**Kick-off: driverless floor scrubber-dryer**

We sell cleaning machines through dealers to contract cleaners in shopping centres, stations and schools. They cannot staff their evening rounds. They want a machine that scrubs and dries hard floors by itself, with the public about. We plan 100 a year. It is a premium product: reliability comes before unit cost, but so few machines cannot carry much tooling.

**What it must do**
- Scrub at least 450 mm wide with at least 15 kg on the floor, over humps and hollows of 10 mm, and leave the floor dry, also in bends.
- Carry at least 18 litres of clean water. Staff must be able to rinse the dirty-water side by hand, without tools.
- Travel at 1 m/s, and scrub for 1.9 hours on a charge.
- Pass a 900 mm aisle and turn round within 1,100 mm.
- Stand no taller than 1,150 mm, so that people see over it.
- Weigh no more than 150 kg with its water, for goods lifts.
- Stop from full speed on soapy tile before it touches a person or reaches a stair edge, and have an emergency stop. IEC 63327 applies.
- Survive door frames: whatever gathers the water must stand 60 N m about its mounting when it catches.
- Stand 30 N at the rim of any open lid.
- Offer a front drawer of at least 1 litre for handouts.

**What it must fit**
Our present dock: 25.6 V, with three sprung contacts that meet the machine's front 288, 321 and 354 mm above the floor (plus, dock detection, minus).

**Environment**
Indoors, with detergent, spray and daily handling by untrained staff.

**Shop**
We have machining, sheet metal, welding, woodworking and an assembly hall. Regular suppliers do castings, forgings, extrusions, plastic and rubber mouldings, formed sheet, printed parts, springs, circuit boards, plating and coating.

# The design

**What the brief asks of the machine**

Twenty litres of water on a 116 kg machine makes 136 kg. Four cases size it: a stop on soapy tile, a caught squeegee, a foot set on the raised squeegee, and an open lid pushed at its rim. Places fore and aft are measured from the body's upright axis.

**Packing a 450 mm scrub into a round body**

A cylinder 660 mm across, cut to 620 mm over two flats and closed by a dome, has few corners to catch. Two driven wheels stand 130 mm behind its axis and a castor 240 mm ahead. The machine turns about the middle of its drive axle. The bumper's nose is 487 mm from there, so it needs a 974 mm circle.

| Choice | Taken | Alternative | Why it loses |
|---|---|---|---|
| Scrubbing | two 250 mm discs, 254 mm apart | one 450 mm disc | only 220 mm lies between the castor's sweep and the front of the tyres |
| Drive | two rear hub motors | one driven, steered front wheel | at friction 0.2 the rear pair's 1.1 m/s² takes 56 % of the weight, which leaves the front wheel 44 % at most; it would need 680 mm or more to stop, but the drop sensors see 615 mm |
| Squeegee lift | parallel links | one hinge | the hinge would lie 93 mm behind the axis and the blade tips 86 to 88 mm, so the tips would stay down |
| Water | two tanks | one tank with a bag | an arm cannot rinse round a bag |

**Stopping**

Braking at 1.1 m/s² after 0.105 s takes 0.105 + 1/2.2 = 0.56 m. Four drop sensors look out through the lidar's slot and meet the floor 615 mm or more ahead of the wheels. The lidar's stop field is 700 mm deep and 820 mm wide. The braking force is 136 × 1.1 = 150 N, or 150 × 0.0825 / 2 = 6.2 N m at each 165 mm wheel; the motors are rated at 8 N m. A rubber switch edge is the last resort.

**Keeping 15 kg on an uneven floor**

A rigid actuator would put the machine's own weight on the brushes at a hump. So the actuator presses through a 3.4 N/mm spring, and the deck floats 12 mm each way. The deck weighs about 14 kg (137 N). The spring adds 27 to 109 N, which makes 17 to 25 kg. Lifting the deck takes 137 N of the actuator's 500 N.

At 12.5 kg a brush, friction of 0.35 and a mean radius of 100 mm, each brush needs 4.3 N m. Its gear motor gives 7 N m.

**A squeegee that follows, yields and lets go**

The blades span about 710 mm behind a 504 mm scrub. The bar swings 25° each way on a post near the centre of its arc, so it trails through bends. Its actuator only pushes up. Let down, the bar's own weight stands on two support wheels, and the blades can reach 13 mm below floor level.

- **Caught tip:** 60 N m on a swing stop 162 mm from the post is 370 N. At the tip of the 16 mm bar, 55 mm long, that gives 51 MPa.
- **Release:** two star knobs clamp the bar in slots that are open to the rear, so that it pulls off. They sit 248 mm apart: at half of that it would let go at an estimated 45 N m, short of the 60 N m asked, and a firmer hand cannot be counted on. A tip caught 355 mm out turns the bar about the far knob, so the wider spacing holds 45 × (248 / 479) / (124 / 417) = 78 N m. The links then carry more, and the swing stop takes up to 481 N, at 66 MPa.
- **Foot on the raised bar:** the actuator stands on a spring set to 310 N. It gives 8.5 mm at 425 N, then the bar lands on its wheels.

**Water, air and the lid**

Each tank is 225 × 400 × 310 mm. Up to its overflow the clean one holds 215 × 390 × 255 mm = 21.4 litres, less about 1 litre for grooves and corners. The recovery tank's floor falls 4° to its sump, and its 148 × 168 mm opening admits an arm. One star knob frees its cover, which brings the debris basket and the float out with it.

The back of the dome is the lid. A push of 30 N at its rim, 413 mm from the hinge pin, is 12.4 N m. Two steel ribs take it to a stop bar: 188 N at 66 mm, and 48 MPa in the ribs. At the hinge the plastic is only clamped.

**Pieces, materials and processes at 100 a year**

| Family | Material | Process, and what it asks |
|---|---|---|
| Frame, shelf, top deck | steel S235 | laser cut, bent, welded, powder coated; pin holes reamed after welding |
| Links, moving forks, brush plate | stainless 304 | laser cut, mostly bent; no coating to wear at the joints |
| Squeegee bar | stainless 304 | laser cut and rolled, welded, coated |
| Pins, swing post | stainless 303 | turned from bar |
| Wheel blocks, brush hubs | aluminium 6061 | milled; turned |
| Dome, lid, side panels | ABS, 4 mm | vacuum formed; every wall needs draft |
| Front, rear and base covers | ABS, 4 mm | draped hot; single curvature only |
| Screw bosses, 24 a machine | ABS | injection moulded; 2,400 a year carry a small tool |
| Tanks | HDPE | rotomoulded, one mould each; generous radii |
| Camera pods and housing, crown strip | PA12 | sintered from powder; no tool |
| Drawer | acrylic | laser cut, the tray bent hot, cemented |
| Blades, skirt | NBR | cut from strip |

**Bought parts**

We buy hub motors, gear motors, actuators, blower, pump, castor, battery, lidar, cameras, safety controller, contactors and wheel driver. The control, power and light boards are ours.

**Wiring and hoses**

Computer, wheel driver and two boards share one upright panel behind the front cover, away from the hose joints. Leads run in lanes in front of it, with slack loops at both lifts. The stop button opens two contactors and removes the wheel driver's torque. The exhaust air leaves downward through a silencer.

**Assembly and service**

The welded frame gets its wheels first, then both lifts, the low electrics, the shelf and the panel. The tanks stand on the shelf and the top deck clamps them. Battery, skirt and covers follow; hose, drawer, brushes and squeegee come last. For service the suction hose's cuff pulls off, four screws and two sensor leads free the rear panel, and the battery, unplugged and with its two screws out, slides to the rear.

**Check against the brief**

| Target | Verdict |
|---|---|
| 450 mm scrub | met, 504 mm; bristles must close a 4 mm gap in the middle, to be tested; failing that, the discs must sit less than 250 mm apart, so that their bristles mesh |
| 15 kg | met by calculation, 17 to 25 kg |
| 10 mm humps and hollows | travel met: brushes 12 mm each way, blades 13 mm down and 24 mm up; a hump or hollow on one side only to be tested |
| Dry floor, also in bends | to be tested |
| 18 litres clean | met, about 20 |
| Rinsing by hand | opening and cover met, without tools; reach to the far corners to be tested |
| 1 m/s | met: 165 mm wheels at 116 rpm |
| 1.9 h | 25.6 V × 60 Ah / 780 W = 1.97 h from a new pack; to be tested, with little margin: 1.9 h takes 1,482 of 1,536 Wh, and the other 54 Wh must cover ageing and the standby rail's reserve, so a larger pack or a lower draw is needed |
| 900 mm aisle | width met, 741 mm; keeping within 40 mm of the middle, so that the stop field clears both walls, to be tested |
| 1,100 mm turn | met, 974 mm |
| 1,150 mm height | met, 1,011 mm over the antenna |
| 150 kg | 136 kg estimated, to be weighed; missed, at about 154 kg, if staff refill it with the dirty tank still full; the control board refuses to drive while the tanks' level probes add up to more than the weighed machine leaves of the 150 kg, by estimate 150 − 116 = 34 litres |
| Stop on soapy tile | 560 mm calculated at friction 0.2, against 615 mm seen; to be tested, and for tile under 0.18 the top speed must come down |
| Emergency stop | met: a button on the lid |
| 60 N m catch | swing stops met, 51 MPa; the bar's clamping met by estimate, at about 78 N m; links and release to be tested |
| 30 N on the lid | ribs met against the stop bar, 48 MPa; the plastic below them and a sideways push to be tested; the mast's foot in the 3 mm top deck, at about 30 N × 0.7 m = 21 N m, to be worked out |
| Drawer | met, 1.4 litres |
| Dock | heights met: contact strips at 288, 321 and 354 mm; they lie 357 − 333 = 24 mm behind the bumper's nose, and whether the dock's contacts reach that far is to be measured on our present dock |
| IEC 63327 | to be tested |
| Detergent and spray | not shown: the hub motors are IP54 and the lidar IP65, but the circuit boards are bare and need a coating or a hood |
| Cost | not costed; nor is the tooling (forming tools, two tank moulds, the boss tool), which needs quotes before release |

**Weak spots**

- The three-wheel footprint is narrow: a steady push of about 130 N at the dome lifts a wheel, and on three wheels alone would tip the machine over. Four legs with plastic feet therefore end 15 mm above the floor, behind the drive wheels and, close to the skirt, ahead of each brush; right beside the castor they would touch too late to help much. The front ones stand 142 mm outside the line from castor to drive wheel, so they touch at a lean of 15/142, or 6°. The centre of gravity, by estimate 350 mm up, has then moved 37 of the 162 mm to the line from leg to wheel, and tipping takes 136 × 9.81 × 0.125 / 0.92 = 180 N. A harder push still tips the machine. The feet clear 10 mm humps by 5 mm, but may touch where a hump follows a hollow. The push must be tested; if IEC 63327 asks more, the weight must sit lower or the footprint grow.
- The squeegee is 734 mm wide over its guard rollers, and the bumper only 675 mm. The stowed drain hose bows out 7 mm beyond the roller on its side. The lidar's stop field is therefore 820 mm wide: it reaches 36 mm beyond the hose and ends 40 mm short of each wall of a 900 mm aisle. Whether the machine keeps its line that well is to be tested.
- The recovery tank shuts off at about 18 litres, less than the clean tank holds. The floor would then stay wet and slippery, so the control board shuts the water valve and ends the scrub before the float closes, at a level to be tested.
- The castor clears the raised bristles by about 4 mm, which splayed brushes may use up; the deck has to move back before release.
- There is no handle for pushing a stopped machine. One must be added, low enough that pushing it lifts no wheel.

design.py (build123d, millimetres) builds the pieces and their assembly, and ends with product, the parts list, where each made piece names the folder of its shop programs. Its other words: bodies: what moves as one, the first standing still; joins: how the copies of a body hold; joints: a tree, each at 0 in the pose drawn; stops: copies that meet at the end of a range; loops: pins that close a linkage; rolls: how it runs on the floor; springs: their two ends; cables: drawn only; order: each copy with the way it comes from, and how far; show: about six seconds of the product at work; along: threaded on before the wire is fixed; carries: the load of its use; yearly: how many are made in a year; spec: the ratings, loads, sizes and flows of such a product; drives: what moves each axis. Part 1 of 6:

FILE: design.py
"""Driverless floor scrubber: a domed shell on a welded frame, with two hub motors, two disc brushes and a trailing squeegee."""

import functools
import math

from build123d import *


# ---- Shell: a cylinder under a hemisphere, with a flat on each side. Angles run from the front (-y) toward +x.
R = 330
EQUATOR = 675
FLAT = 310
WALL = 4
SEAM_X = 217
SEAM_GAP = 1
HEM = 138
BELT = 680
PANEL_ANGLE = 41
SLOT_LOW, SLOT_HIGH, SLOT_END = 176, 207, -113
NOTCH_W, NOTCH_Z = 84, 163
ROUTED_R = 3.5  # corners of routed openings
BOND = 0.2  # glue line behind the shell
LID_Y = 70  # the service lid is the dome's back, and uncovers the filler cap and the hatch
GRIP_W, GRIP_DEEP = 90, 18  # finger notch under the lid
BOSS_D, BOSS_BORE, BOSS_H, BOSS_FLOOR, BOSS_DRAFT = 20, 14, 12, 4, 1
BOSS_HOLE = 7  # under an M5 screw's washer it lets a cover shift 1 mm each way
SEAT_R = R - WALL - BOSS_H
POST_ANGLE, PANEL_SCREW_Z, PANEL_SCREW_HOLE = 35.6, (284, 510), 14
SIDE_SCREW_ANGLE, SCREW_HOLE = 45.5, 10.5
FLAT_SCREW_Y, FLAT_SCREW_Z = 67, 195
DOME_SCREW_ANGLE, DOME_SCREW_RISE = 22.8, 2.9
COVER_SCREW_ANGLE, COVER_SCREW_Z = 29.5, 163
PORT_ANGLE, PORT_PITCH, PORT_Z, PORT_D = 24.6, 20, 552, 11
REAR_PORT_ANGLES, REAR_PORT_Z = (161, 123), 210  # the four rear sensors, at the height of a shin
CONTACT_L, CONTACT_W, CONTACT_T, CONTACT_Z, CONTACT_PITCH = 167, 18, 3, 288, 33
STUD_ANGLE, STUD_L, STUD_HOLE, TERMINAL_T, TERMINAL_X, TERMINAL_L = 4, 20, 8, 0.8, -10, 12
POD_ANGLE, POD_W, POD_FRONT, POD_LOW, POD_CHIN, POD_TOP = 49.5, 80, 350, 711, 721, 740
POD_CORNER, POD_COLLAR, POD_COLLAR_FRONT = 4, 2, 337
POD_SCREW_ANGLE, POD_SCREW_RISE = 6, 10
EYE_W, EYE_H, EYE_DEEP = 64, 11, 12
SCALLOP_W, SCALLOP_LOW, SCALLOP_TOP, SCALLOP_DEEP = 56, 702, 726, 2.5
NICHE_W, NICHE_LOW, NICHE_SPRING, NICHE_TOP, NICHE_BACK = 240, 796, 872, 899, -210
BROW_LOW, BROW_RISE = 870, 50
BROW_PORT_Z, BROW_PORTS, BROW_WINDOW = 885, ((-21, 5), (3, 8), (16, 8)), (-9, 11, 9)
PRINT_WALL, PRINT_FLANGE = 3, 8
LINER_WALL, LINER_FLANGE, LINER_LIP, FORM_DRAFT = 3, 14, 6, 1.2
NICHE_MOUTH, NICHE_CORNER, RECESS_MOUTH, RECESS_CORNER = 306, 1, 312, 2
DRAWER_W, DRAWER_H, DRAWER_T = 200, 68, 4
TRAY_W, TRAY_H, TRAY_L, TRAY_T, TRAY_Z, MAGNET_HOLE = 188, 54, 150, 3, 4, 12.2
DRAWER_Z = NICHE_LOW + 3
SLEEVE_W, SLEEVE_H, SLEEVE_L = TRAY_W + 1, TRAY_H + 3, TRAY_L + 0.6
SLEEVE_Z = DRAWER_Z + TRAY_Z - 0.3 + SLEEVE_H / 2
HANDLE_W, HANDLE_H, HANDLE_OUT, HANDLE_POST, HANDLE_BAR = 92, 15, 26, 12, 8
CROWN_W, CROWN_FRONT, CROWN_BACK = 48, -217, -85
CAMERA_W, CAMERA_H, CAMERA_L, CAMERA_Z, LENS_D, LENS_Z = 44, 34, 50, 924, 20, 14
CAMERA_SCREW_X, CAMERA_SCREW_Y = 17, 36
RING_D, RING_BORE = 170, 124
RING_T, RING_LIP, GRILLE_D, GRILLE_T, RING_SCREW_R, RING_PILOT, LED_R, LED_GROOVE, LED_ROOM = 12, 1.5, 130, 1, 69.5, 9, 78, 8, 4
GRILLE_HOLE, GRILLE_PITCH, GRILLE_RIM = 2.5, (5, 6), 5
BUTTON_Y, BUTTON_Z, BUTTON_HOLE = 99, 668, 16.2
GAUGE_W, GAUGE_H, GAUGE_Z, GAUGE_WINDOWS = 26, 105, 407, ((29, 36), (-10, 36), (-40, 14))  # each window: its middle and its height
RECESS_Y, RECESS_W, RECESS_LOW, RECESS_TOP = -132, 50, 323, 829
RECESS_FLOOR, SADDLE_W, SADDLE_T = 250, 46, 8
HOSE_WAY, HOSE_WAY_Z, HOSE_WAY_X = (46, 80, 7), 355.5, 272  # the hose leaves the recess through its lower corner
HOSE_D, HOSE_ROOT, HOSE_BORE, HOSE_PITCH, CUFF_D, CUFF_L = 36, 31, 27, 6.5, 42, 88
HOSE_RUNS, HOSE_BENDS, HOSE_SLEEVE, CUFF_TAPER = (28, 35, 87, 112), ((45, 72), (100, -20), (100, 64), (200, -8)), 28, 25
ANTENNA_RISE, ANTENNA_D, ANTENNA_H = 86.5, 28, 6
STOP_RISE, STOP_HOLE, LID_BUTTON_ANGLE = 55, 22.3, 25  # the stop button on the lid, between the reset and the brake release
HINGE_W, HINGE_LEAF, HINGE_T, HINGE_KNUCKLE, HINGE_HOLES, LID_OPEN = 50, 16, 4, 11, (30, 17), 95
HINGE_RISE, HINGE_LAND, HINGE_PLAY_HOLE = math.degrees(math.acos(LID_Y / R)), 2, 6  # the hinge lies on a flat that is formed in dome and lid
# Each leaf is screwed through the ABS into steel, and the lid's two ribs meet a bar on the mast 66 mm from the pin: 30 N at the rim is 190 N there and 50 MPa in the ribs
LID_RIB_X, LID_RIB_R, LID_RIB_TAIL, LID_BRACE_RISE, LID_BRACE_ANGLE, LID_BRACE_W = 22.5, (301, 317), 90.5, 38, 10, 20
LID_STOP_D, LID_STOP_L, LID_STOP_RISE, HINGE_ARM_Z, HINGE_ARM_T, HINGE_PAD_L = 10, 56, 89.2, (923, 970), 8, 16

# ---- Bumper and skirt
BUMPER_R, BUMPER_Z, BUMPER_H, BUMPER_ANGLE, BUMPER_CAP, BUMPER_SEAM = 357, 132, 24, 71, 3, 1
BUMPER_BACK, BUMPER_FOOT = R + 1, 8
CARRIER_T, CARRIER_ANGLE, BACKING_T, BACKING_Z = 4, 67, 3, (121, HEM - 1)  # carrier and backing make an angle under the hem
RAIL_W, RAIL_H, RAIL_WALL, RAIL_MOUTH = 20, 6, 1.5, 11  # the switch edge's C-rail
RAIL_SCREW_STEP, RAIL_SCREW_Z, LEAD_ANGLE, LEAD_HOLE = 16, 131, -56, 6
APRON_R, APRON_T, APRON_LOW, APRON_ANGLE, APRON_CORNER, APRON_FLAT, APRON_END = 313, 3, 93, 68, 70, 6, 47
SKIRT_T, SKIRT_LOW, SKIRT_TOP = 3, 50, 117
BAND_T, BAND_W, BAND_Z, BAND_STEP, BAND_SCREW_Y = 1.5, 20, 105, 33, (-45, 35)

# ---- Frame
BASE_Z, BASE_T, BASE_R, BASE_FLAT = 140, 5, 324, 304
BASE_TOP = BASE_Z + BASE_T
TUBE, TUBE_WALL, LUG_T, SHEET_T = 25, 3, 5, 3
RIVET_HOLE, RIVET_HEAD, RIVET_L, SHELF_LUG_T = 7, 1, 9.8, 6
POST_R = SEAT_R - RIVET_HEAD - TUBE / 2
POST_BACK, POST_PLAY = POST_R - TUBE / 2, 0.3
SHELF_Z, SHELF_T, SHELF_R, SHELF_FLAT, SHELF_BACK, SHELF_SCREW_R = 343, 4, 284, 232, 262, 270
SHELF_TOP = SHELF_Z + SHELF_T
TOP_R, TOP_FLAT, TAB_W = 298, 236, 30
SLOT_FLOOR_R, SLOT_FLOOR_T, SLOT_WALL_R, SLOT_WALL_ANGLE, SLOT_WALL_CORNER = 250, 2, 253, 60, 18
CABLE_EDGE, CABLE_NOTCH = -244, 176
RUNNER_X, RUNNER_W, RUNNER_H = 70, 20, 15
CABLE_WAYS, CABLE_WAY_D = [(-100, 40), (100, 40), (-175, 10)], 34
DECK_WAY_Y, DECK_WAY = -92, (96, 168)
WHEEL_WAY, ARCH_H, ARCH_T, ARCH_BEND = (53, 134), 28, 2, 4

# ---- Running gear
WHEEL_D, WHEEL_W, TRACK, AXLE_Y = 165, 45, 360, 130
TREAD_GROOVES, TREAD_DEEP = 24, 2  # cross grooves let the detergent film out from under the tyre
AXLE_Z = WHEEL_D / 2
AXLE_D, AXLE_FLAT, AXLE_L, AXLE_SEAT = 20, 8, 76, 20.1
BLOCK_X, BLOCK_W, BLOCK_L, BLOCK_HOLES, BLOCK_THREAD, CAP_T = 130, 45, 64, (24, 44), 18, 15
BLOCK_LOW, BLOCK_TOP = 1 - AXLE_FLAT, BASE_Z - AXLE_Z
DOWEL_D, DOWEL_L, DOWEL_Y, DOWEL_SEAT, DOWEL_HOLE = 6, 16, 24, 14, 6.05  # ISO 2338
CASTOR_Y, CASTOR_D, CASTOR_H, CASTOR_TRAIL = -240, 75, 100, 30
CASTOR_PLATE, CASTOR_HOLES, RISER_T = (77, 67, 2.5), (61.5, 51.5), 5
# Four legs catch the machine when a push lifts a wheel; the rear ones stand under the posts. The foot: its floor, depth and wall
TIP_GAP, TIP_ANGLE, TIP_R, TIP_FOOT = 15, 28, 290, (4, 25, 2)

# ---- Parallel links of both lifts
LIFT = 30
LINK_L, LINK_W, LINK_T, LINK_BACK, LINK_EAR = 150, 70, 4, 19, 11
LINK_TILT = math.degrees(math.asin(LIFT / 2 / LINK_L))
LINK_REACH = LINK_L * math.cos(math.radians(LINK_TILT))
BUSH_OD, BUSH_L, BUSH_FLANGE, BUSH_T, BUSH_PRESS = 12, 7, 18, 1, 0.08
FORK_T, FORK_BACK, FORK_NOSE, FORK_END = 5, 21, 16, 13
FORK_W = LINK_W + 2 * BUSH_T + 1.2
PIN_D, PIN_GROOVE, PIN_HOLE, PIN_END = 10, 8, 10.1, 2.5
PIN_SPAN = FORK_W + 2 * FORK_T + 0.8
CLIPS, CLIP_PLAY = {5: (11, 0.7), 8: (16, 1)}, 0.05  # DIN 6799, by its groove: outside, thickness

# ---- Brush deck, drawn raised
BRUSH_D, BRUSH_X, BRUSH_Y = 250, 127, -90
BRISTLE_H, BRUSH_H = 28, 42
HUB_D, HUB_H, HUB_FLANGE, HUB_BOSS, DRIVE_R, DRIVE_STUD = 84, 18, 8, 36, 31, 10
HUB_PILOT, HUB_PILOT_TIP, HUB_PILOT_L, STUD_TIP, STUD_SEAT, BRUSH_BORE = 31, 24, 10, 6, 12, 32  # the cone finds the brush's bore before the studs touch
GIMBAL_Z, GIMBAL_T, GIMBAL_R = 31, 5, (22, 38)
HUB_Z = LIFT + BRUSH_H
DECK_Z, DECK_T, DECK_R, DECK_FRONT, DECK_BACK = 92, 4, 128, -171, -15
DECK_TOP = DECK_Z + DECK_T
GEARBOX_D, GEARBOX_L, MOTOR_D, MOTOR_L, MOTOR_PILOT, MOTOR_PCD = 72, 70, 80, 110, 40, 60
SHAFT_D, KEY_W, KEY_L, KEYWAY, NOZZLE_R, MAGNET_SEAT, MAGNET_H = 16, 5, 12, 2.3, 56, 12.1, 3
BRUSH_PIVOT_Y, BRUSH_PIVOT_Z = 55, (185, 255)
RAM_Y, RAM_L, RAM_STROKE, RAM_EYE, RAM_ROD, RAM_TUBE, RAM_PIN, RAM_GROOVE = -150, 155, 50, 6.4, 20, 33, 6, 5
CLEVIS_W, CLEVIS_H, CLEVIS_T, CLEVIS_L, CLEVIS_PIN_Z = 30, 35, 4, 30, 24
RAM_HIGH = SHELF_Z - CLEVIS_PIN_Z
RAM_LOW = RAM_HIGH - RAM_L
# The ram presses through a spring of 3.4 N/mm, so the deck floats 12 mm up and down; with its own 14 kg the brush load runs from 17 to 25 kg
GUIDE_D, GUIDE_BORE, BRUSH_FLOAT = 35, 31, 24
SLIDER_D, SLIDER_BORE, SLIDER_FLOOR, SLIDER_SPIGOT = GUIDE_BORE - 0.3, 22, 11, (21, 6)
SPRING_D, SPRING_WIRE, SPRING_COILS, SPRING_FREE = 26, 2.2, 4.5, 52
SPRING_L = RAM_LOW - CLEVIS_PIN_Z - DECK_TOP
GUIDE_H, RAM_HOLE = SPRING_L + CLEVIS_H, RAM_PIN + 0.2
RAM_SPAN, SLIDE_SPAN = CLEVIS_W + 0.5, GUIDE_D + 0.5

# ---- Squeegee, drawn raised. Each blade is an arc: the centre's y, the radius of its inner face, the half angle.
FRONT_ARC, REAR_ARC = (-15, 357, 73.5), (32, 359, 81)
BLADE_T, BLADE_H, BLADE_Z = 3, 52, 24
ROLLER_X, ROLLER_Y, ROLLER_D, ROLLER_H, ROLLER_EDGE, ROLLER_BORE = 346, 79, 42, 20, 6, 8.1  # the rollers stand 8 mm outside the steel
ROLLER_EAR, ROLLER_EAR_L, ROLLER_EAR_TURN = 24, 36, 14
BAR_T, BAR_WALL, BAR_WALL_H, STRAP_T, STRAP_W, STRAP_Z = 4, 4, 32, 1.5, 22, 36
STRAP_ANGLES, NOTCH_ANGLES, BLADE_NOTCH = (-62, -37, -12, 12, 37, 62), range(-50, 51, 20), (6, 10)
STRAP_TIP = 3.5  # one more screw, so many degrees from each tip
STUB_Y, STUB_D, STUB_WALL, STUB_H, KNOB_X, KNOB_Y = 368, 38, 1.5, 40, 124, 346
BAR_TOP = BLADE_Z + BLADE_H + BAR_T
SWING_Y, SWING, SWING_D, SWING_BUSH, SWING_BUSH_L, SWING_BUSH_T, SWING_TUBE = 50, 25, 20, 23, 16.5, 1.5, 34
SQUEEGEE_PIVOT_Z = (50, 100)
SQUEEGEE_PIVOT_Y = SWING_Y + SWING_TUBE / 2 + FORK_BACK + FORK_T
YOKE_LOW, YOKE_TOP = SQUEEGEE_PIVOT_Z[0] - FORK_END, SQUEEGEE_PIVOT_Z[1] + FORK_END
SWING_LOW = YOKE_LOW - SWING_BUSH_T - 0.2
JOURNAL_D, JOURNAL_L, SWING_POST_L = SWING_D - 0.04, YOKE_TOP - YOKE_LOW + 2 * (YOKE_LOW - SWING_LOW), BASE_Z - SWING_LOW
SWING_POST_TAPS = ((8, 18, 6.8), (10, 22, 8.5))  # thread, its depth and its core, at the foot and at the head
LINK_SPACING = SQUEEGEE_PIVOT_Z[1] - SQUEEGEE_PIVOT_Z[0]
STRUT_L = math.hypot(LINK_REACH, LINK_SPACING + LIFT / 2)
STRUT_DOWN = STRUT_L - math.sqrt(STRUT_L ** 2 - 2 * LINK_SPACING * BLADE_Z)  # the blades meet the floor here; the rest of the stroke frees the eye
STRUT_RISE = math.degrees(math.atan2(LINK_SPACING + LIFT / 2, LINK_REACH))
STRUT_D, STRUT_ROD, STRUT_EYE, STRUT_EYE_W, SPACER_D = 32, 14, 12, 17, 16
STRUT_STROKE, STRUT_FLOAT = 12, 12  # let down, the blades' edge floats from 13 mm under the floor to 24 mm over it
STRUT_SHORT = STRUT_L - STRUT_STROKE
STRUT_TUBE, STRUT_NECK, STRUT_SHANK, STRUT_COLLAR, STRUT_COLLAR_Z = 100, 10, 8, (11, 4), 118
# The strut stands on a spring of 13.4 N/mm, set to 310 N; the raised bar asks 210. Under a foot it gives 8.5 mm at 425 N, and the bar lands on its wheels
STRUT_RELIEF, STRUT_BODY, STRUT_LEAD_Z = 10, (19, 106), 101
RELIEF_D, RELIEF_WIRE, RELIEF_COILS, RELIEF_FREE, RELIEF_L = 43.5, 4.5, 4.5, 73, 50
STIRRUP_W, STIRRUP_H, STIRRUP_L, STIRRUP_T, RELIEF_COLLAR = LINK_W - 2 * (BUSH_L - BUSH_T) - 0.6, 44, 32, 3, (54, 15)
STIRRUP_BORE = STRUT_D + 0.3
SPACER_L = (LINK_W - 2 * (BUSH_L - BUSH_T) - STRUT_EYE) / 2 - 0.3
SWING_STOP_D, SWING_STOP_L, SWING_STOP_REACH, BUFFER_WALL, BUFFER_H = 16, 55, 162, 2, 45
ROLL, ROLL_Z, ROLL_X, ROLL_SCREW_D, ROLL_HOLE, ROLL_PAD_W, ROLL_PAD_T, ROLL_H = 2, 100, 20, 8, 8.1, 60, 3, 56  # the bar rolls on the middle one of three shoulder screws
ROLL_STOP_HOLE = round(ROLL_SCREW_D + 2 * ROLL_X * math.radians(ROLL), 1)
PITCH_Y, PITCH_Z, PITCH_TRIM, CHEEK_Y, CHEEK_TOP = (294, 316), 103, 1, (284, 326), 114  # the slot at the rear screws trims the bar's pitch by 2.5 degrees
CHEEK_PLAY = 0.6  # the carrier's cheeks slide in between the roll bracket's flanges, and the screws draw both shut
SUPPORT_X, SUPPORT_Y, SUPPORT_D, SUPPORT_W, SUPPORT_TRIM, BLADE_BEND = 190, 368, 50, 18, 4, 3  # the support wheels set how far the blades bend
SUPPORT_Z, SUPPORT_SLEEVE = BLADE_Z + BLADE_BEND + SUPPORT_D / 2, 22

# ---- Tanks and water
TANK_X, TANK_W, TANK_L, TANK_H, TANK_CORNER, TANK_EDGE, TANK_WALL = 122.5, 225, 400, 310, 40, 15, 5
TANK_RIBS, RIB_W, RIB_DEEP = (110, 205), 42, 12  # their flanks slope at 45 degrees, so that nothing settles on them
NECK_Y, NECK_D, NECK_H, NECK_BORE = 120, 120, 30, 80
FILLER_D, FILLER_H, FILLER_FLANGE, CAP_D, CAP_H, CAP_TOP = 90, 26, (104, 4), 102, 22, 4
HATCH_Y, HATCH_W, HATCH_L, HATCH_CORNER, HATCH_LIP = 76, 180, 200, 40, 16
SUMP_D, SUMP_H, NECK_ROOT, NECK_EDGE, NECK_PLAY = 70, 12, 2, 7, 5
FLOOR_FALL, FLOOR_SEAT, WEDGE_R, WEDGE_ANGLE, WEDGE_T = 4, 48, (120, 310), 13, 8
TANK_TOP = SHELF_TOP + TANK_H
PAD_L, PAD_W, PAD_T, PAD_GAP, PAD_Y, NECK_SEAL, HATCH_SEAL = 130, 20, 10, 7, -140, (148, 126), (13, 3)
TOP_Z = TANK_TOP + PAD_GAP
TOP_FACE = TOP_Z + SHEET_T
RIM_GAP, RIM_T, RIM_H, RIM_LEGS, HATCH_RIM_LEGS = 8, 2, 15, (156, 104), (176, 120)
RIM_WING, HATCH_RIM_WING, RIM_WING_BEND = 56, 134, 30
DRAIN_BORE, DRAIN_FLANGE, DRAIN_BODY, DRAIN_OUT, DRAIN_TAIL = 22, 44, 31, 28, (61, 89)  # the tail brings the hose clamp out past the post
OVERFLOW_Y, OVERFLOW_Z, OVERFLOW_HOLE, BUNG_X, BUNG_Y, BUNG_D, BUNG_L = 135, 618, 36, -235, 85, 16, 17
INLET_Z, GROMMET_WALL, GROMMET_SQUEEZE = 615, 3, 0.5
INLET_START, INLET_END, INLET_Y, INLET_BEND, INLET_HOLE = 162, 339, 372, 32, 50
SUCTION_D, SUCTION_SOCKET, INLET_CUFF_BORE = 42, (50, 30), 36
PIPE_CLAMP_Y, PIPE_SADDLE_T, U_BOLT_D = 235, 8, 6
U_BOLT_X, U_BOLT_TOP = (STUB_D + U_BOLT_D) / 2, TOP_FACE - INLET_Z + 10
COVER_T, COVER_OUT, COVER_TONGUE, COVER_SLIDE, COVER_LIFT = 8, 2, (30, 120), 17, 182
GASKET, GASKET_T, GASKET_GAP, PILLAR_D, HOOK_ANGLE, HOOK_NOSE, HOOK_W = (1 - NECK_EDGE, 1 - HATCH_LIP), 6, 4, 16, 55, 8, 12
COVER_Z = TANK_TOP + NECK_H + GASKET_GAP
GRIP_HOLES, GRIP_H, GRIP_FOOT, GRIP_SEAT = 94, 38, 18, 6
BASKET_D, BASKET_H, BASKET_WALL, BASKET_TOP, BASKET_ROWS, BASKET_HOLE, BASKET_MOUTH, BASKET_Y = 80, 175, 1.5, 4, 6, 4, 140, 101
BLOWER_D, BLOWER_H, BLOWER_Y, BLOWER_Z, BLOWER_FOOT_T, MOUNT_H = 130, 104, -64, 735, 4, 20
BLOWER_EARS, BLOWER_OUTLET, BLOWER_TAIL = ((46, -12), (-46, -12), (0, 118)), (-43, 27), (62, 86)
AIR_HOSE_D, AIR_HOSE_BORE, AIR_BORE, AIR_TAIL, AIR_BEND, AIR_LEG, COUPLING_L = 45, 37.4, 32, 22, 50, 76, 51
EXHAUST_X, EXHAUST_Y = TANK_X + BLOWER_TAIL[0] + AIR_LEG, BLOWER_Y - BLOWER_OUTLET[1] + 2 * AIR_LEG + 1
SILENCER_D, SILENCER_L = 52, 110
CLAMP_W, CLAMP_T = 9, 0.7
CAGE_Y, CAGE_D, CAGE_L, CAGE_THROAT, CAGE_FLANGE, CAGE_HEAD, CAGE_SPIGOT = 27, 58, 187, 89, 6, 60, 52
PROBE_L, PROBE_X, PROBE_Y, PROBE_HOLE = 280, 82, -41, 28
TAIL_Z, TAIL_L, FITTING_GAP, PROBE_D, OUTLET_D, OUTLET_Z, JET_D = 6.6, 22.5, 2.5, 10, 10, 11, 1.2

# ---- Electrics
BATTERY, BATTERY_Y, BATTERY_EAR = (270, 170, 175), 175, 10
BATTERY_SOCKETS = {"load": (1, 105, 46), "charge": (-1, 130, 34), "auxiliary": (1, 152, 26)}  # on the rear face: the side to which each opens, its height on the pack and its width
SOCKET_X, SOCKET_OUT, PLUG_L, PLUG_NOSE, PLUG_GRIP = (5, 45), 22, 44, (40, 14, 18), 0.05
LIDAR_Y, LIDAR_W, LIDAR_TOP, LIDAR_BODY, LIDAR_HEAD, LIDAR_HOLES = -283, 60, 262, 52, 44, 48
BRACKET_Y, BRACKET_FOOT = -246, -226
RACK_Y, RACK_W, RACK_FLANGE, RACK_NECK, RACK_SCREW_Y, RACK_SCREW_X = -212, 280, -240, 110, -229, (115, 40)
BOARD_W, BOARD_H, BOARD_T, BOARD_HOLES, STANDOFF_L = 120, 116, 1.6, (110, 106), 12
COMPUTER, DRIVER, RELAY, PUMP, VALVE, CONTACTOR, SPEAKER = (120, 112, 48), (120, 97, 31), (140, 70, 45), (110, 56, 58), (56, 34, 60), (52, 52, 62), (70, 70, 45)
FUSE_BOX, RESISTOR, FUSE_STUDS = (60, 56, 40), (36, 16, 14), ((16, -12), (16, 12), (-17, 18), (-17, 0), (-17, -18))
EAR, EAR_T = 7, 3
POWER_PLUGS = {"supply": (0, -46), "right brush": (-4, -4), "left brush": (20, -4),
               "computer": (-42, 47), "relay": (-28, 47), "standby": (-14, 47), "link": (28, 47)}
CONTROL_PLUGS = {"pump": (-42, -50), "valve": (-31, -50), "ram": (-20, -50), "strut": (-9, -50), "link": (28, -48),
                 "indicator": (6, -18), "left range": (40, -18),
                 "right range": (-47, -4), "can": (-47, 14), "right probe": (-45, 37), "left probe": (-31, 37), "presence": (-17, 37), "blower": (-3, 37),
                 "right light": (-40, 50), "left light": (-25, 50)}
LINK_PINS = ("STANDBY", "GND", "PWM_R", "CURRENT_R", "PWM_L", "CURRENT_L", "GND", "AUX")
LIGHT_PLUG_R = 72
# Two look down 85 mm behind the drive wheels, and reversing is held to 0.3 m/s, which takes 60 mm there.
DROP_SENSOR_D, DROP_ANGLES, DROP_TILT, DROP_REAR = 12, (18, 52), 20, (215, 215)
DROP_BRACKET_W, DROP_BRACKET_Z, DROP_BRACKET_L, DROP_HOLE_AT = 24, (183, 210), 30, 15
DROP_BRACKET_R = math.sqrt(SLOT_WALL_R ** 2 - DROP_BRACKET_W ** 2 / 4) - LUG_T / 2

CLEAR = {3: 3.4, 4: 4.5, 5: 5.5, 6: 6.6, 8: 9, 10: 11}  # ISO 273 medium
PITCH = {3: 0.5, 4: 0.7, 5: 0.8, 6: 1, 8: 1.25, 10: 1.5, 12: 1, 22: 1.5, 16: 1, 90: 6}
CLINCH = {4: (5.4, 7.9, 2), 5: (6.4, 8.7, 2), 6: (8.7, 11, 4)}  # self-clinching nuts: hole, body, height
PILOT = 2.3  # for 2.9 mm tapping screws
EDGE_BREAK = 0.2  # brushed onto the cut edges of skirt band and squeegee steel, which are too long for the tumbler
ON, UNDER = (Align.CENTER, Align.CENTER, Align.MIN), (Align.CENTER, Align.CENTER, Align.MAX)
FLIP = Rot(180, 0, 0)
SIDES = (1, -1)


# ---------------------------------------------------------------- Places
def sin(angle):
    return math.sin(math.radians(angle))


def cos(angle):
    return math.cos(math.radians(angle))


def tan(angle):
    return math.tan(math.radians(angle))


def plan(angle, radius, centre_y=0):
    return radius * sin(angle), centre_y - radius * cos(angle)


def around(angle, radius, z):
    """On an upright cylinder, with z outward and y up."""
    return Rot(0, 0, angle) * Pos(0, -radius, z) * Rot(90, 0, 0)


def on_dome(angle, rise, radius=R):
    """On a sphere about the dome's centre, with z outward."""
    return Pos(0, 0, EQUATOR) * Rot(0, 0, angle) * Rot(90 - rise, 0, 0) * Pos(0, 0, radius)


def on_flat(side, y, z, x=FLAT):
    return Pos(side * x, y, z) * Rot(0, 0, side * 90) * Rot(90, 0, 0)


def across(side, x, y, z):
    """On an axis along x, with z pointing to that side."""
    return Pos(side * x, y, z) * Rot(0, side * 90, 0)


def on_blade(arc, angle, out, z):
    """On a squeegee arc, so far outside the blade's inner face, with z away from the arc's centre."""
    return Pos(0, arc[0], 0) * around(180 - angle, arc[1] + out, z)


def strap_angles(arc):
    return (STRAP_TIP - arc[2], *STRAP_ANGLES, arc[2] - STRAP_TIP)


def grid(place, x, y):
    return [place * Pos(i * x / 2, j * y / 2, 0) for i in SIDES for j in SIDES]


def circle(place, radius, count, start=0):
    return [place * Rot(0, 0, start + 360 * k / count) * Pos(radius, 0, 0) for k in range(count)]


def shifted(places, z):
    return [place * Pos(0, 0, z) for place in places]


def behind(places, z):
    """The same axes, seen from the far side of something z thick."""
    return [place * Pos(0, 0, -z) * FLIP for place in places]


def corners(angle):
    return (angle, -angle, 180 - angle, angle - 180)


def ear_places(size):
    return [Pos(side * (size[0] / 2 + EAR), 0, EAR_T) for side in SIDES]


POST_ANGLES = corners(POST_ANGLE)
FRONT_BOSSES = [around(a, SEAT_R, z) for a in POST_ANGLES[:2] for z in PANEL_SCREW_Z]
REAR_BOSSES = [around(a, SEAT_R, z) for a in POST_ANGLES[2:] for z in PANEL_SCREW_Z]
SIDE_BOSSES = {s: [around(s * a, SEAT_R, PANEL_SCREW_Z[1]) for a in (SIDE_SCREW_ANGLE, 180 - SIDE_SCREW_ANGLE)]
               + [on_flat(s, j * FLAT_SCREW_Y, FLAT_SCREW_Z, FLAT - WALL - BOSS_H) for j in SIDES] for s in SIDES}
DOME_BOSSES = [on_dome(s * DOME_SCREW_ANGLE, DOME_SCREW_RISE, SEAT_R) for s in SIDES] + [on_dome(0, 90, SEAT_R)]
COVER_BOSSES = [around(s * COVER_SCREW_ANGLE, SEAT_R, COVER_SCREW_Z) for s in SIDES]
POST_BOSSES, LUG_BOSSES = FRONT_BOSSES + REAR_BOSSES, SIDE_BOSSES[1] + SIDE_BOSSES[-1] + DOME_BOSSES + COVER_BOSSES
CATCH = on_dome(180, DOME_SCREW_RISE, SEAT_R)
POD_ANGLES = (0, POD_ANGLE, -POD_ANGLE)
POD_EYE = Pos(0, -POD_FRONT + (POD_CHIN - POD_LOW) / 2, (POD_CHIN + POD_LOW) / 2) * Rot(135, 0, 0)
POD_SCREWS = [[on_dome(a + s * POD_SCREW_ANGLE, POD_SCREW_RISE, R - WALL) * FLIP for s in SIDES] for a in POD_ANGLES]
PORTS = [around(s * PORT_ANGLE, R - WALL - 0.7, PORT_Z) for s in SIDES]
REAR_PORTS = [around(s * a, R - WALL - 0.7, REAR_PORT_Z) for a in REAR_PORT_ANGLES for s in SIDES]
CONTACTS = [Pos(0, 0, CONTACT_Z + k * CONTACT_PITCH) for k in range(3)]
STUDS = [contact * around(s * STUD_ANGLE, R, 0) * FLIP for contact in CONTACTS for s in SIDES]
CAMERA = Pos(0, CROWN_FRONT + 1, CAMERA_Z)
CAMERA_SCREWS = [CAMERA * Pos(s * CAMERA_SCREW_X, CAMERA_SCREW_Y, -PRINT_WALL) * FLIP for s in SIDES]
DRAWER = Pos(0, NICHE_BACK, DRAWER_Z)
SLEEVE = Pos(0, NICHE_BACK + LINER_WALL, SLEEVE_Z)
BROW = Pos(0, NICHE_BACK, BROW_LOW) * Rot(180 - BROW_RISE, 0, 0)
PRESENCE = BROW * Pos(0, (BROW_PORT_Z - BROW_LOW) / sin(BROW_RISE) - 2, -LINER_WALL - BOND)
RINGS = [on_flat(s, 0, EQUATOR) for s in SIDES]
RING_BOARDS = behind(RINGS, RING_T)
RING_SCREWS = [place for board in RING_BOARDS for place in circle(board * Pos(0, 0, BOARD_T), RING_SCREW_R, 3, 90)]
BUTTONS = [on_flat(1, BUTTON_Y, BUTTON_Z)] + [on_dome(180 + s * LID_BUTTON_ANGLE, STOP_RISE, R - 0.1) for s in SIDES]
STOP = on_dome(180, STOP_RISE, R - 0.2)
ANTENNA = on_dome(180, ANTENNA_RISE)
HINGE = on_dome(180, HINGE_RISE, R - HINGE_LAND)
HINGE_LEAVES = [HINGE * Pos(0, s * HINGE_HOLES[1], 0) for s in SIDES]
HINGE_PADS = shifted(HINGE_LEAVES, -WALL - LUG_T)
HINGE_SCREWS = [leaf * Pos(s * HINGE_HOLES[0] / 2, 0, HINGE_T) for leaf in HINGE_LEAVES for s in SIDES]
HINGE_AXIS = HINGE * Pos(0, 0, HINGE_KNUCKLE / 2 + 1)
LID_BRACE = on_dome(180, LID_BRACE_RISE, 0)
LID_BOSSES = [LID_BRACE * Rot(0, s * LID_BRACE_ANGLE, 0) * Pos(0, 0, SEAT_R) for s in SIDES]
LID_STOP = Pos(HINGE_AXIS.position) * Rot(LID_OPEN, 0, 0) * Pos(-HINGE_AXIS.position) * on_dome(180, LID_STOP_RISE, LID_RIB_R[0] - LID_STOP_D / 2) * Rot(0, 90, 0)
APRON_X = APRON_R * sin(APRON_ANGLE) + APRON_FLAT * cos(APRON_ANGLE) + APRON_CORNER * (1 - sin(APRON_ANGLE))
BAND_HOLES = [around(k * BAND_STEP, APRON_R, BAND_Z) for k in range(-2, 3)] + [on_flat(s, y, BAND_Z, APRON_X) for s in SIDES for y in BAND_SCREW_Y]
BUMPER_LEAD = around(LEAD_ANGLE, APRON_R, RAIL_SCREW_Z)
RAIL_SCREWS = [around(k * RAIL_SCREW_STEP, BUMPER_BACK + RAIL_WALL, RAIL_SCREW_Z) for k in range(-4, 5)]

SHELF_SCREWS = [Pos(*plan(a, SHELF_SCREW_R), SHELF_TOP) for a in POST_ANGLES]
TOP_SCREWS = [Pos(*plan(a, POST_R), TOP_FACE) for a in POST_ANGLES]
MAST_L = EQUATOR + SEAT_R - LUG_T - TOP_FACE
POSTS = [Rot(0, 0, a) * Pos(0, -POST_R, BASE_Z) for a in POST_ANGLES]
POST_CAPS = [Rot(0, 0, a) * Pos(0, -POST_R, TOP_Z - LUG_T) for a in POST_ANGLES] + [Pos(0, 0, TOP_FACE + MAST_L)]
SIDE_LUGS = [Rot(0, 0, a) * Pos(0, 0, PANEL_SCREW_Z[1]) * Rot(0, turn, 0) for a, turn in zip(POST_ANGLES, (0, 180, 180, 0))]

WHEELS = [Pos(s * TRACK / 2, AXLE_Y, AXLE_Z) * Rot(0, 0, 90 - s * 90) * Rot(0, 90, 0) for s in SIDES]
BLOCKS = [Pos(s * BLOCK_X, AXLE_Y, AXLE_Z) for s in SIDES]
BLOCK_MOUTHS = grid(Pos(0, 0, BLOCK_TOP), *BLOCK_HOLES) + grid(Pos(0, 0, BLOCK_LOW) * FLIP, *BLOCK_HOLES)
BLOCK_SCREWS = [p for s in SIDES for p in grid(Pos(s * BLOCK_X, AXLE_Y, BASE_TOP), *BLOCK_HOLES)]
CAP_SCREWS = [p for block in BLOCKS for p in grid(block * Pos(0, 0, -AXLE_FLAT - CAP_T) * FLIP, *BLOCK_HOLES)]
DOWEL_MOUTHS = [Pos(0, s * DOWEL_Y, BLOCK_TOP) for s in SIDES]
DOWELS = [block * mouth * Pos(0, 0, BASE_T - DOWEL_L) for block in BLOCKS for mouth in DOWEL_MOUTHS]
ARCHES = [Pos(s * TRACK / 2, AXLE_Y, BASE_TOP) for s in SIDES]
ARCH_CHEEKS = [arch * on_flat(s, 0, 0, WHEEL_WAY[0] / 2) for arch in ARCHES for s in SIDES]
CASTOR = Pos(0, CASTOR_Y, CASTOR_H)
CASTOR_SCREWS = grid(CASTOR * Pos(0, 0, -CASTOR_PLATE[2]) * FLIP, *CASTOR_HOLES)
TIP_LEGS = [Rot(0, 0, a) * Pos(0, -r, TIP_GAP + TIP_FOOT[0]) for a, r in zip(corners(TIP_ANGLE)[:2] + POST_ANGLES[2:], (TIP_R, TIP_R, POST_R, POST_R))]

DECK_PIVOT_Y, CARRIER_PIVOT_Y = BRUSH_PIVOT_Y - LINK_REACH, SQUEEGEE_PIVOT_Y + LINK_REACH
PIVOTS = ([(BRUSH_PIVOT_Y, z) for z in BRUSH_PIVOT_Z] + [(DECK_PIVOT_Y, z + LIFT / 2) for z in BRUSH_PIVOT_Z]
          + [(SQUEEGEE_PIVOT_Y, z) for z in SQUEEGEE_PIVOT_Z] + [(CARRIER_PIVOT_Y, z + LIFT / 2) for z in SQUEEGEE_PIVOT_Z])
LINKS = [Pos(0, y, z) * Rot(0, 0, turn) * Rot(LINK_TILT, 0, 0) * Rot(0, roll, 0)
         for y, heights, turn in ((BRUSH_PIVOT_Y, BRUSH_PIVOT_Z, 180), (SQUEEGEE_PIVOT_Y, SQUEEGEE_PIVOT_Z, 0)) for z, roll in zip(heights, (180, 0))]
BUSHES = [link * across(s, LINK_W / 2, y, 0) for link in LINKS for y in (0, LINK_L) for s in SIDES]
PIN_CLIPS = [across(s, PIN_SPAN / 2, y, z) for y, z in PIVOTS for s in SIDES]
RAM_CLIPS = [across(s, span / 2, RAM_Y, z) for span, z in ((SLIDE_SPAN, RAM_LOW), (RAM_SPAN, RAM_HIGH)) for s in SIDES]
SPRING = Pos(0, RAM_Y, DECK_TOP)
SLIDER, CLEVIS = SPRING * Pos(0, 0, SPRING_L), Pos(0, RAM_Y, SHELF_Z) * FLIP
BRUSH_AXES = [Pos(s * BRUSH_X, BRUSH_Y, 0) for s in SIDES]
MOTOR_SCREWS = [p for axis in BRUSH_AXES for p in circle(axis * Pos(0, 0, DECK_Z) * FLIP, MOTOR_PCD / 2, 4, 45)]
HUB_MAGNETS = [p for axis in BRUSH_AXES for p in circle(axis * Pos(0, 0, HUB_Z), DRIVE_R, 3, 60)]
NOZZLES = [axis * Pos(0, NOZZLE_R, DECK_TOP + FITTING_GAP) for axis in BRUSH_AXES]

SQUEEGEE = Pos(0, 0, BLADE_Z)
STRUT = Pos(0, *PIVOTS[4]) * Rot(STRUT_RISE - 90, 0, 0)
SPACERS = [across(s, STRUT_EYE / 2 + 0.15, *PIVOTS[7]) for s in SIDES]
RELIEF_SEATS = [STRUT * Pos(0, 0, STIRRUP_L + z) for z in (0, RELIEF_L)]
SWING_BUSHES = [Pos(0, SWING_Y, YOKE_TOP), Pos(0, SWING_Y, YOKE_LOW) * FLIP]
SWING_STOPS = [Pos(0, SWING_Y, BASE_Z) * Rot(0, 0, -s * SWING) * Pos(s * ((LINK_W + SWING_STOP_D) / 2 + BUFFER_WALL), SWING_STOP_REACH, 0) * FLIP for s in SIDES]
FRONT_STRAP_HOLES = [on_blade(FRONT_ARC, a, 0, STRAP_Z) * FLIP for a in strap_angles(FRONT_ARC)]
REAR_STRAP_HOLES = [on_blade(REAR_ARC, a, BLADE_T, STRAP_Z) for a in strap_angles(REAR_ARC)]
STRAP_HOLES = FRONT_STRAP_HOLES + REAR_STRAP_HOLES
ROLLERS = [Pos(s * ROLLER_X, ROLLER_Y, BAR_TOP) for s in SIDES]
KNOBS = [Pos(s * KNOB_X, KNOB_Y, BAR_TOP + FORK_T) for s in SIDES]
FORK_FACE = CARRIER_PIVOT_Y + FORK_BACK + FORK_T
ROLL_AXIS = Pos(0, FORK_FACE, ROLL_Z) * Rot(-90, 0, 0)
ROLL_SCREWS = [ROLL_AXIS * Pos(k * ROLL_X, 0, 0) for k in (0, 1, -1)]
ROLL_FACE = FORK_FACE + ROLL_PAD_T + 0.1
PITCH_SCREWS = [across(s, FORK_W / 2 + FORK_T, y, PITCH_Z) for y in PITCH_Y for s in SIDES]
SUPPORTS = [across(s, SUPPORT_X, SUPPORT_Y, SUPPORT_Z) for s in SIDES]

TANKS = [Pos(s * TANK_X, 0, SHELF_TOP) for s in SIDES]
FILLER = TANKS[1] * Pos(0, NECK_Y, TANK_H + NECK_H)
HATCH = Pos(TANK_X, HATCH_Y, 0)
COVER = HATCH * Pos(0, 0, COVER_Z)
COVER_KNOB = COVER * Pos(0, COVER_TONGUE[1], COVER_T)
COVER_HOOKS = [HATCH * Pos(s * (HATCH_W / 2 - HATCH_CORNER), HATCH_CORNER - HATCH_L / 2, TOP_FACE) * Rot(0, 0, s * HOOK_ANGLE - 90) * Rot(90, 0, 0) for s in SIDES]
BASKET = Pos(TANK_X, BASKET_Y, COVER_Z)
BASKET_SCREWS = [BASKET * Pos(s * GRIP_HOLES / 2, 0, COVER_T + GRIP_SEAT) for s in SIDES]
WEDGES = [TANKS[0] * Pos(0, RECESS_Y, 0) * Rot(0, 0, 90 + s * WEDGE_ANGLE) * Rot(90, 0, 0) for s in SIDES]
DRAIN, OUTLET = (tank * Pos(0, RECESS_Y, -SUMP_H) * FLIP for tank in TANKS)
OVERFLOW = across(-1, TANK_X + TANK_W / 2, OVERFLOW_Y, OVERFLOW_Z) * Rot(0, 0, 180)
BUNG = Pos(BUNG_X, BUNG_Y, BASE_TOP)
INLET = Pos(TANK_X, TANK_L / 2, INLET_Z) * Rot(-90, 0, 0)
INLET_CUFF = Pos(TANK_X, INLET_Y, INLET_Z)
PIPE_CLAMP = Pos(TANK_X, PIPE_CLAMP_Y, INLET_Z)
U_BOLT_NUTS = [Pos(TANK_X + s * U_BOLT_X, PIPE_CLAMP_Y, TOP_FACE) for s in SIDES]
HOSE_START = DRAIN * Pos(DRAIN_TAIL[0], 0, DRAIN_OUT) * FLIP * Rot(0, 90, 0)
FLOAT_CAGE = Pos(TANK_X, CAGE_Y, COVER_Z + COVER_T)
BLOWER = Pos(TANK_X, BLOWER_Y, BLOWER_Z) * Rot(90, 0, 0)
BLOWER_FEET = [Pos(TANK_X + x, BLOWER_Y - along, TOP_FACE + MOUNT_H) for x, along in BLOWER_EARS]

BLOWER_EXIT = BLOWER * across(1, BLOWER_TAIL[0], *BLOWER_OUTLET)
SILENCER = Pos(EXHAUST_X, EXHAUST_Y, BASE_TOP + GROMMET_WALL)
COUPLING = BLOWER * Pos(0, 0, -1) * FLIP
EXHAUST_Z = BLOWER_EXIT.position.Z
EXHAUST_ELBOWS = [Pos(EXHAUST_X, BLOWER_EXIT.position.Y, EXHAUST_Z) * FLIP, Pos(EXHAUST_X, EXHAUST_Y, EXHAUST_Z) * Rot(0, -90, 0)]
EXHAUST_JOINER = Pos(EXHAUST_X, (BLOWER_EXIT.position.Y + EXHAUST_Y) / 2, EXHAUST_Z) * Rot(90, 0, 0)
EXHAUST_PIPE = SILENCER * Pos(0, 0, SILENCER_L - AIR_TAIL)
EXHAUST_PIPE_L = EXHAUST_Z - AIR_LEG + AIR_TAIL - EXHAUST_PIPE.position.Z
FOAM_Z = TOP_Z - PAD_T
PADS = [Pos(s * TANK_X, PAD_Y, FOAM_Z) for s in SIDES]
PROBES = [tank * Pos(-s * PROBE_X, PROBE_Y, TANK_H) for s, tank in zip(SIDES, TANKS)]

BATTERY_PLACE = Pos(0, BATTERY_Y, BASE_TOP + RUNNER_H)
BATTERY_HOLES = (2 * RUNNER_X, BATTERY[1] + 2 * BATTERY_EAR)
SOCKETS = {name: across(side, SOCKET_X[1], (BATTERY[1] + SOCKET_OUT) / 2, z) for name, (side, z, width) in BATTERY_SOCKETS.items()}
LIDAR = Pos(0, LIDAR_Y, LIDAR_TOP)
LIDAR_SCREWS = grid(LIDAR * Pos(0, 0, SHEET_T), LIDAR_HOLES, LIDAR_HOLES)
BRACKET_SCREWS = [Pos(s * 18, BRACKET_FOOT, BASE_TOP + SHEET_T) for s in SIDES]
RACK = Pos(0, RACK_Y, 0) * Rot(90, 0, 0)
RACK_SCREWS = [Pos(s * x, RACK_SCREW_Y, z) for x, z in zip(RACK_SCREW_X, (SHELF_TOP + SHEET_T, TOP_FACE)) for s in SIDES]
BOARDS = [RACK * Pos(76, z, STANDOFF_L - SHEET_T) for z in (435, 570)]
BOARD_SCREWS = [p for board in BOARDS for p in grid(board * Pos(0, 0, BOARD_T), *BOARD_HOLES)]
UNITS = {
    "Computer": (RACK * Pos(-62, 575, 0), COMPUTER),
    "Wheel driver": (RACK * Pos(-62, 440, 0), DRIVER),
    "Water pump": (Pos(-245, -40, BASE_TOP) * Rot(0, 0, 90), PUMP),
    "First contactor": (Pos(150, 14, BASE_TOP) * Rot(0, 0, 90), CONTACTOR),
    "Second contactor": (Pos(205, 14, BASE_TOP) * Rot(0, 0, 90), CONTACTOR),
    "Fuse box": (Pos(250, -58, BASE_TOP) * Rot(0, 0, 90), FUSE_BOX),
    "Precharge resistor": (Pos(197, -67, BASE_TOP) * Rot(0, 0, 90), RESISTOR),
    "Safety relay": (Pos(-105, -186, TOP_FACE), RELAY),
    "Speaker": (Pos(-198, -88, TOP_FACE) * Rot(0, 0, 90), SPEAKER),
    "Water valve": (Pos(-216, 95, TOP_FACE) * Rot(0, 0, -90), VALVE),  # over the water's level and by the lid, so that its strainer opens dry
}
UNIT_SCREWS = [place * ear for place, size in UNITS.values() for ear in ear_places(size)]
PANEL_UNIT_SCREWS, BASE_UNIT_SCREWS, DECK_UNIT_SCREWS = UNIT_SCREWS[:4], UNIT_SCREWS[4:14], UNIT_SCREWS[14:]
DROP_BRACKETS = [Rot(0, 0, s * a) for s in SIDES for a in DROP_ANGLES]
DROP_HOLE = Pos(0, -DROP_BRACKET_R, DROP_BRACKET_Z[1]) * Rot(90 + DROP_TILT, 0, 0) * Pos(0, DROP_HOLE_AT, LUG_T / 2)
REAR_DROPS = [Pos(s * DROP_REAR[0], DROP_REAR[1], BASE_Z) * FLIP for s in SIDES]
DROP_SENSORS = [bracket * DROP_HOLE for bracket in DROP_BRACKETS] + REAR_DROPS


def hose_place(along):
    """On the drain hose's centre line, with z along it."""
    place = HOSE_START
    for run, (radius, turn) in zip(HOSE_RUNS, HOSE_BENDS):
        step = min(along, run)
        swept = math.copysign(min(math.degrees((along - step) / radius), abs(turn)), turn)
        side = math.copysign(radius, turn)
        place = place * Pos(-side, 0, step) * Rot(0, -swept, 0) * Pos(side, 0, 0)
        along -= step + radius * math.radians(abs(swept))
    return place * Pos(0, 0, along)


HOSE_L = sum(HOSE_RUNS) + sum(radius * math.radians(abs(turn)) for radius, turn in HOSE_BENDS)
CUFF = hose_place(HOSE_L + 30).position - (0, RECESS_Y, EQUATOR)
SADDLE_REACH = CUFF.length - RECESS_FLOOR
SADDLE = Pos(0, RECESS_Y, EQUATOR) * Rot(0, -math.degrees(math.atan2(CUFF.Z, CUFF.X)), 0) * Pos(RECESS_FLOOR, 0, 0)


# ---------------------------------------------------------------- Tool bodies and sketches
def drills(places, d, depth=20, above=None):
    """Round bars that reach from above each place down into it."""
    above = depth if above is None else above
    return [Solid.make_cylinder(d / 2, depth + above, Plane(place * Pos(0, 0, -depth))) for place in places]


def spots(places):
    return [(place.position.X, place.position.Y) for place in places]


@functools.cache
def hull(inset=0.0):
    """The body's outer form, or the form so far inside it."""
    radius, low = R - inset, HEM - 20 - inset
    with BuildPart() as form:
        with BuildSketch(Plane.XZ):
            with BuildLine():
                Polyline((0, EQUATOR + radius), (0, low), (radius, low), (radius, EQUATOR))
                RadiusArc((radius, EQUATOR), (0, EQUATOR + radius), -radius)
            make_face()
        revolve(axis=Axis.Z)
        Box(2 * (FLAT - inset), 4 * R, 8 * R, mode=Mode.INTERSECT)
    return form.part


def crown_form(inset=0.0):
    """The hull with the flat for the lid's hinge"""
    with BuildPart() as form:
        add(hull(inset))
        add(drills([HINGE * Pos(0, 0, -inset)], 2 * HINGE_W, 0, 2 * HINGE_LAND), mode=Mode.SUBTRACT)
    return form.part


def room(x=(-R - 50, R + 50), y=(-R - 50, R + 50), z=(0, 1100)):
    return Solid.make_box(x[1] - x[0], y[1] - y[0], z[1] - z[0], Plane((x[0], y[0], z[0])))


def folded(thickness, points, radii=None):
    """The section of a bent sheet, from the corners of its middle line and the inner radius at each."""
    points = [Vector(*p) for p in points]
    ways = [(b - a).normalized() for a, b in zip(points, points[1:])]
    lefts = [Vector(-w.Y, w.X) for w in ways]
    edges, ends = [], []
    for out in (thickness / 2, -thickness / 2):
        at = start = points[0] + lefts[0] * out
        for k, inner in enumerate(radii or [thickness] * (len(points) - 2)):
            hand = math.copysign(1, ways[k].cross(ways[k + 1]).Z)
            middle = inner + thickness / 2
            centre = points[k + 1] - ways[k] * middle * tan(ways[k].get_angle(ways[k + 1]) / 2) + lefts[k] * hand * middle
            a, b, c = (centre + left * (out - hand * middle) for left in (lefts[k], (lefts[k] + lefts[k + 1]).normalized(), lefts[k + 1]))
            edges += [Edge.make_line(at, a), Edge.make_three_point_arc(a, b, c)]
            at = c
        edges.append(Edge.make_line(at, points[-1] + lefts[-1] * out))
        ends.append((start, points[-1] + lefts[-1] * out))
    return Face(Wire(edges + [Edge.make_line(a, b) for a, b in zip(*ends)]))


def arc_band(inner, outer, first, last, centre_y=0):
    """Part of a ring, between two angles."""
    rims = [[plan(a, radius, centre_y) for a in (first, (first + last) / 2, last)] for radius in (inner, outer)]
    return Face(Wire([Edge.make_three_point_arc(*rim) for rim in rims] + [Edge.make_line(rims[0][k], rims[1][k]) for k in (0, 2)]))


def upward(face):
    return face if face.normal_at().Z > 0 else -face


def turned(*points):
    """A solid of revolution about z, from the (radius, z) corners of its section."""
    return Solid.revolve(Face(Wire.make_polygon([(r, 0, z) for r, z in points])), 360, Axis.Z)


def scallop(width):
    """The opening under and behind a pod: it frees the camera's view and passes its cable."""
    with BuildSketch() as opening:
        with BuildLine():
            Polyline((width / 2, POD_LOW + 1), (width / 2, SCALLOP_TOP), (-width / 2, SCALLOP_TOP), (-width / 2, POD_LOW + 1))
            ThreePointArc((-width / 2, POD_LOW + 1), (0, SCALLOP_LOW), (width / 2, POD_LOW + 1))
        make_face()
        fillet(opening.vertices(), ROUTED_R)
    return upward(opening.face())


def niche_outline(out=0):
    half, low = NICHE_W / 2, NICHE_LOW
    with BuildSketch() as outline:
        with BuildLine():
            Polyline((-half, NICHE_SPRING), (-half, low), (half, low), (half, NICHE_SPRING))
            ThreePointArc((half, NICHE_SPRING), (0, NICHE_TOP), (-half, NICHE_SPRING))
        make_face()
        fillet(outline.vertices().group_by(Axis.Y)[-1], 16)
        fillet(outline.vertices().group_by(Axis.Y)[0], 6)
        if out:
            offset(amount=out)
    return upward(outline.face())


def crown_outline(out=0):
    with BuildSketch() as outline:
        with Locations((0, (CROWN_FRONT + CROWN_BACK) / 2)):
            RectangleRounded(CROWN_W + 2 * out, CROWN_BACK - CROWN_FRONT + 2 * out, ROUTED_R + out)
    return outline.face()


def hatch_outline(out=0):
    """The recovery tank's neck, or a line so far outside it."""
    with BuildSketch() as outline:
        RectangleRounded(HATCH_W + 2 * out, HATCH_L + 2 * out, HATCH_CORNER + out)
    return outline.face()


def recess_outline():
    """The hose recess, seen along x."""
    half = RECESS_W / 2
    with BuildSketch() as outline:
        with Locations((RECESS_Y, RECESS_TOP - RECESS_W / 2)):
            Circle(half)
            Rectangle(2 * half, RECESS_TOP - RECESS_W / 2 - RECESS_LOW, align=(Align.CENTER, Align.MAX))
        fillet(outline.vertices().group_by(Axis.Y)[0], ROUTED_R)
    return outline.face()


def hose_way():
    with BuildSketch() as outline:
        with Locations((RECESS_Y, HOSE_WAY_Z)):
            RectangleRounded(*HOSE_WAY)
    return outline.face()


def side_openings(side):
    """All that is routed out of a side panel, seen along x."""
    with BuildSketch() as openings:
        with Locations((0, EQUATOR)):
            Circle(RING_D / 2 + BOND)
        with Locations((SLOT_END, SLOT_LOW)):
            RectangleRounded(150, SLOT_HIGH - SLOT_LOW, ROUTED_R, align=(Align.MAX, Align.MIN))
        with Locations((plan(POD_ANGLE, R - WALL)[1], 0)):
            add(scallop(SCALLOP_W * sin(POD_ANGLE)))
        if side > 0:
            add(recess_outline())
            with Locations((0, GAUGE_Z)):
                RectangleRounded(GAUGE_W, GAUGE_H, ROUTED_R)
    return openings.sketch
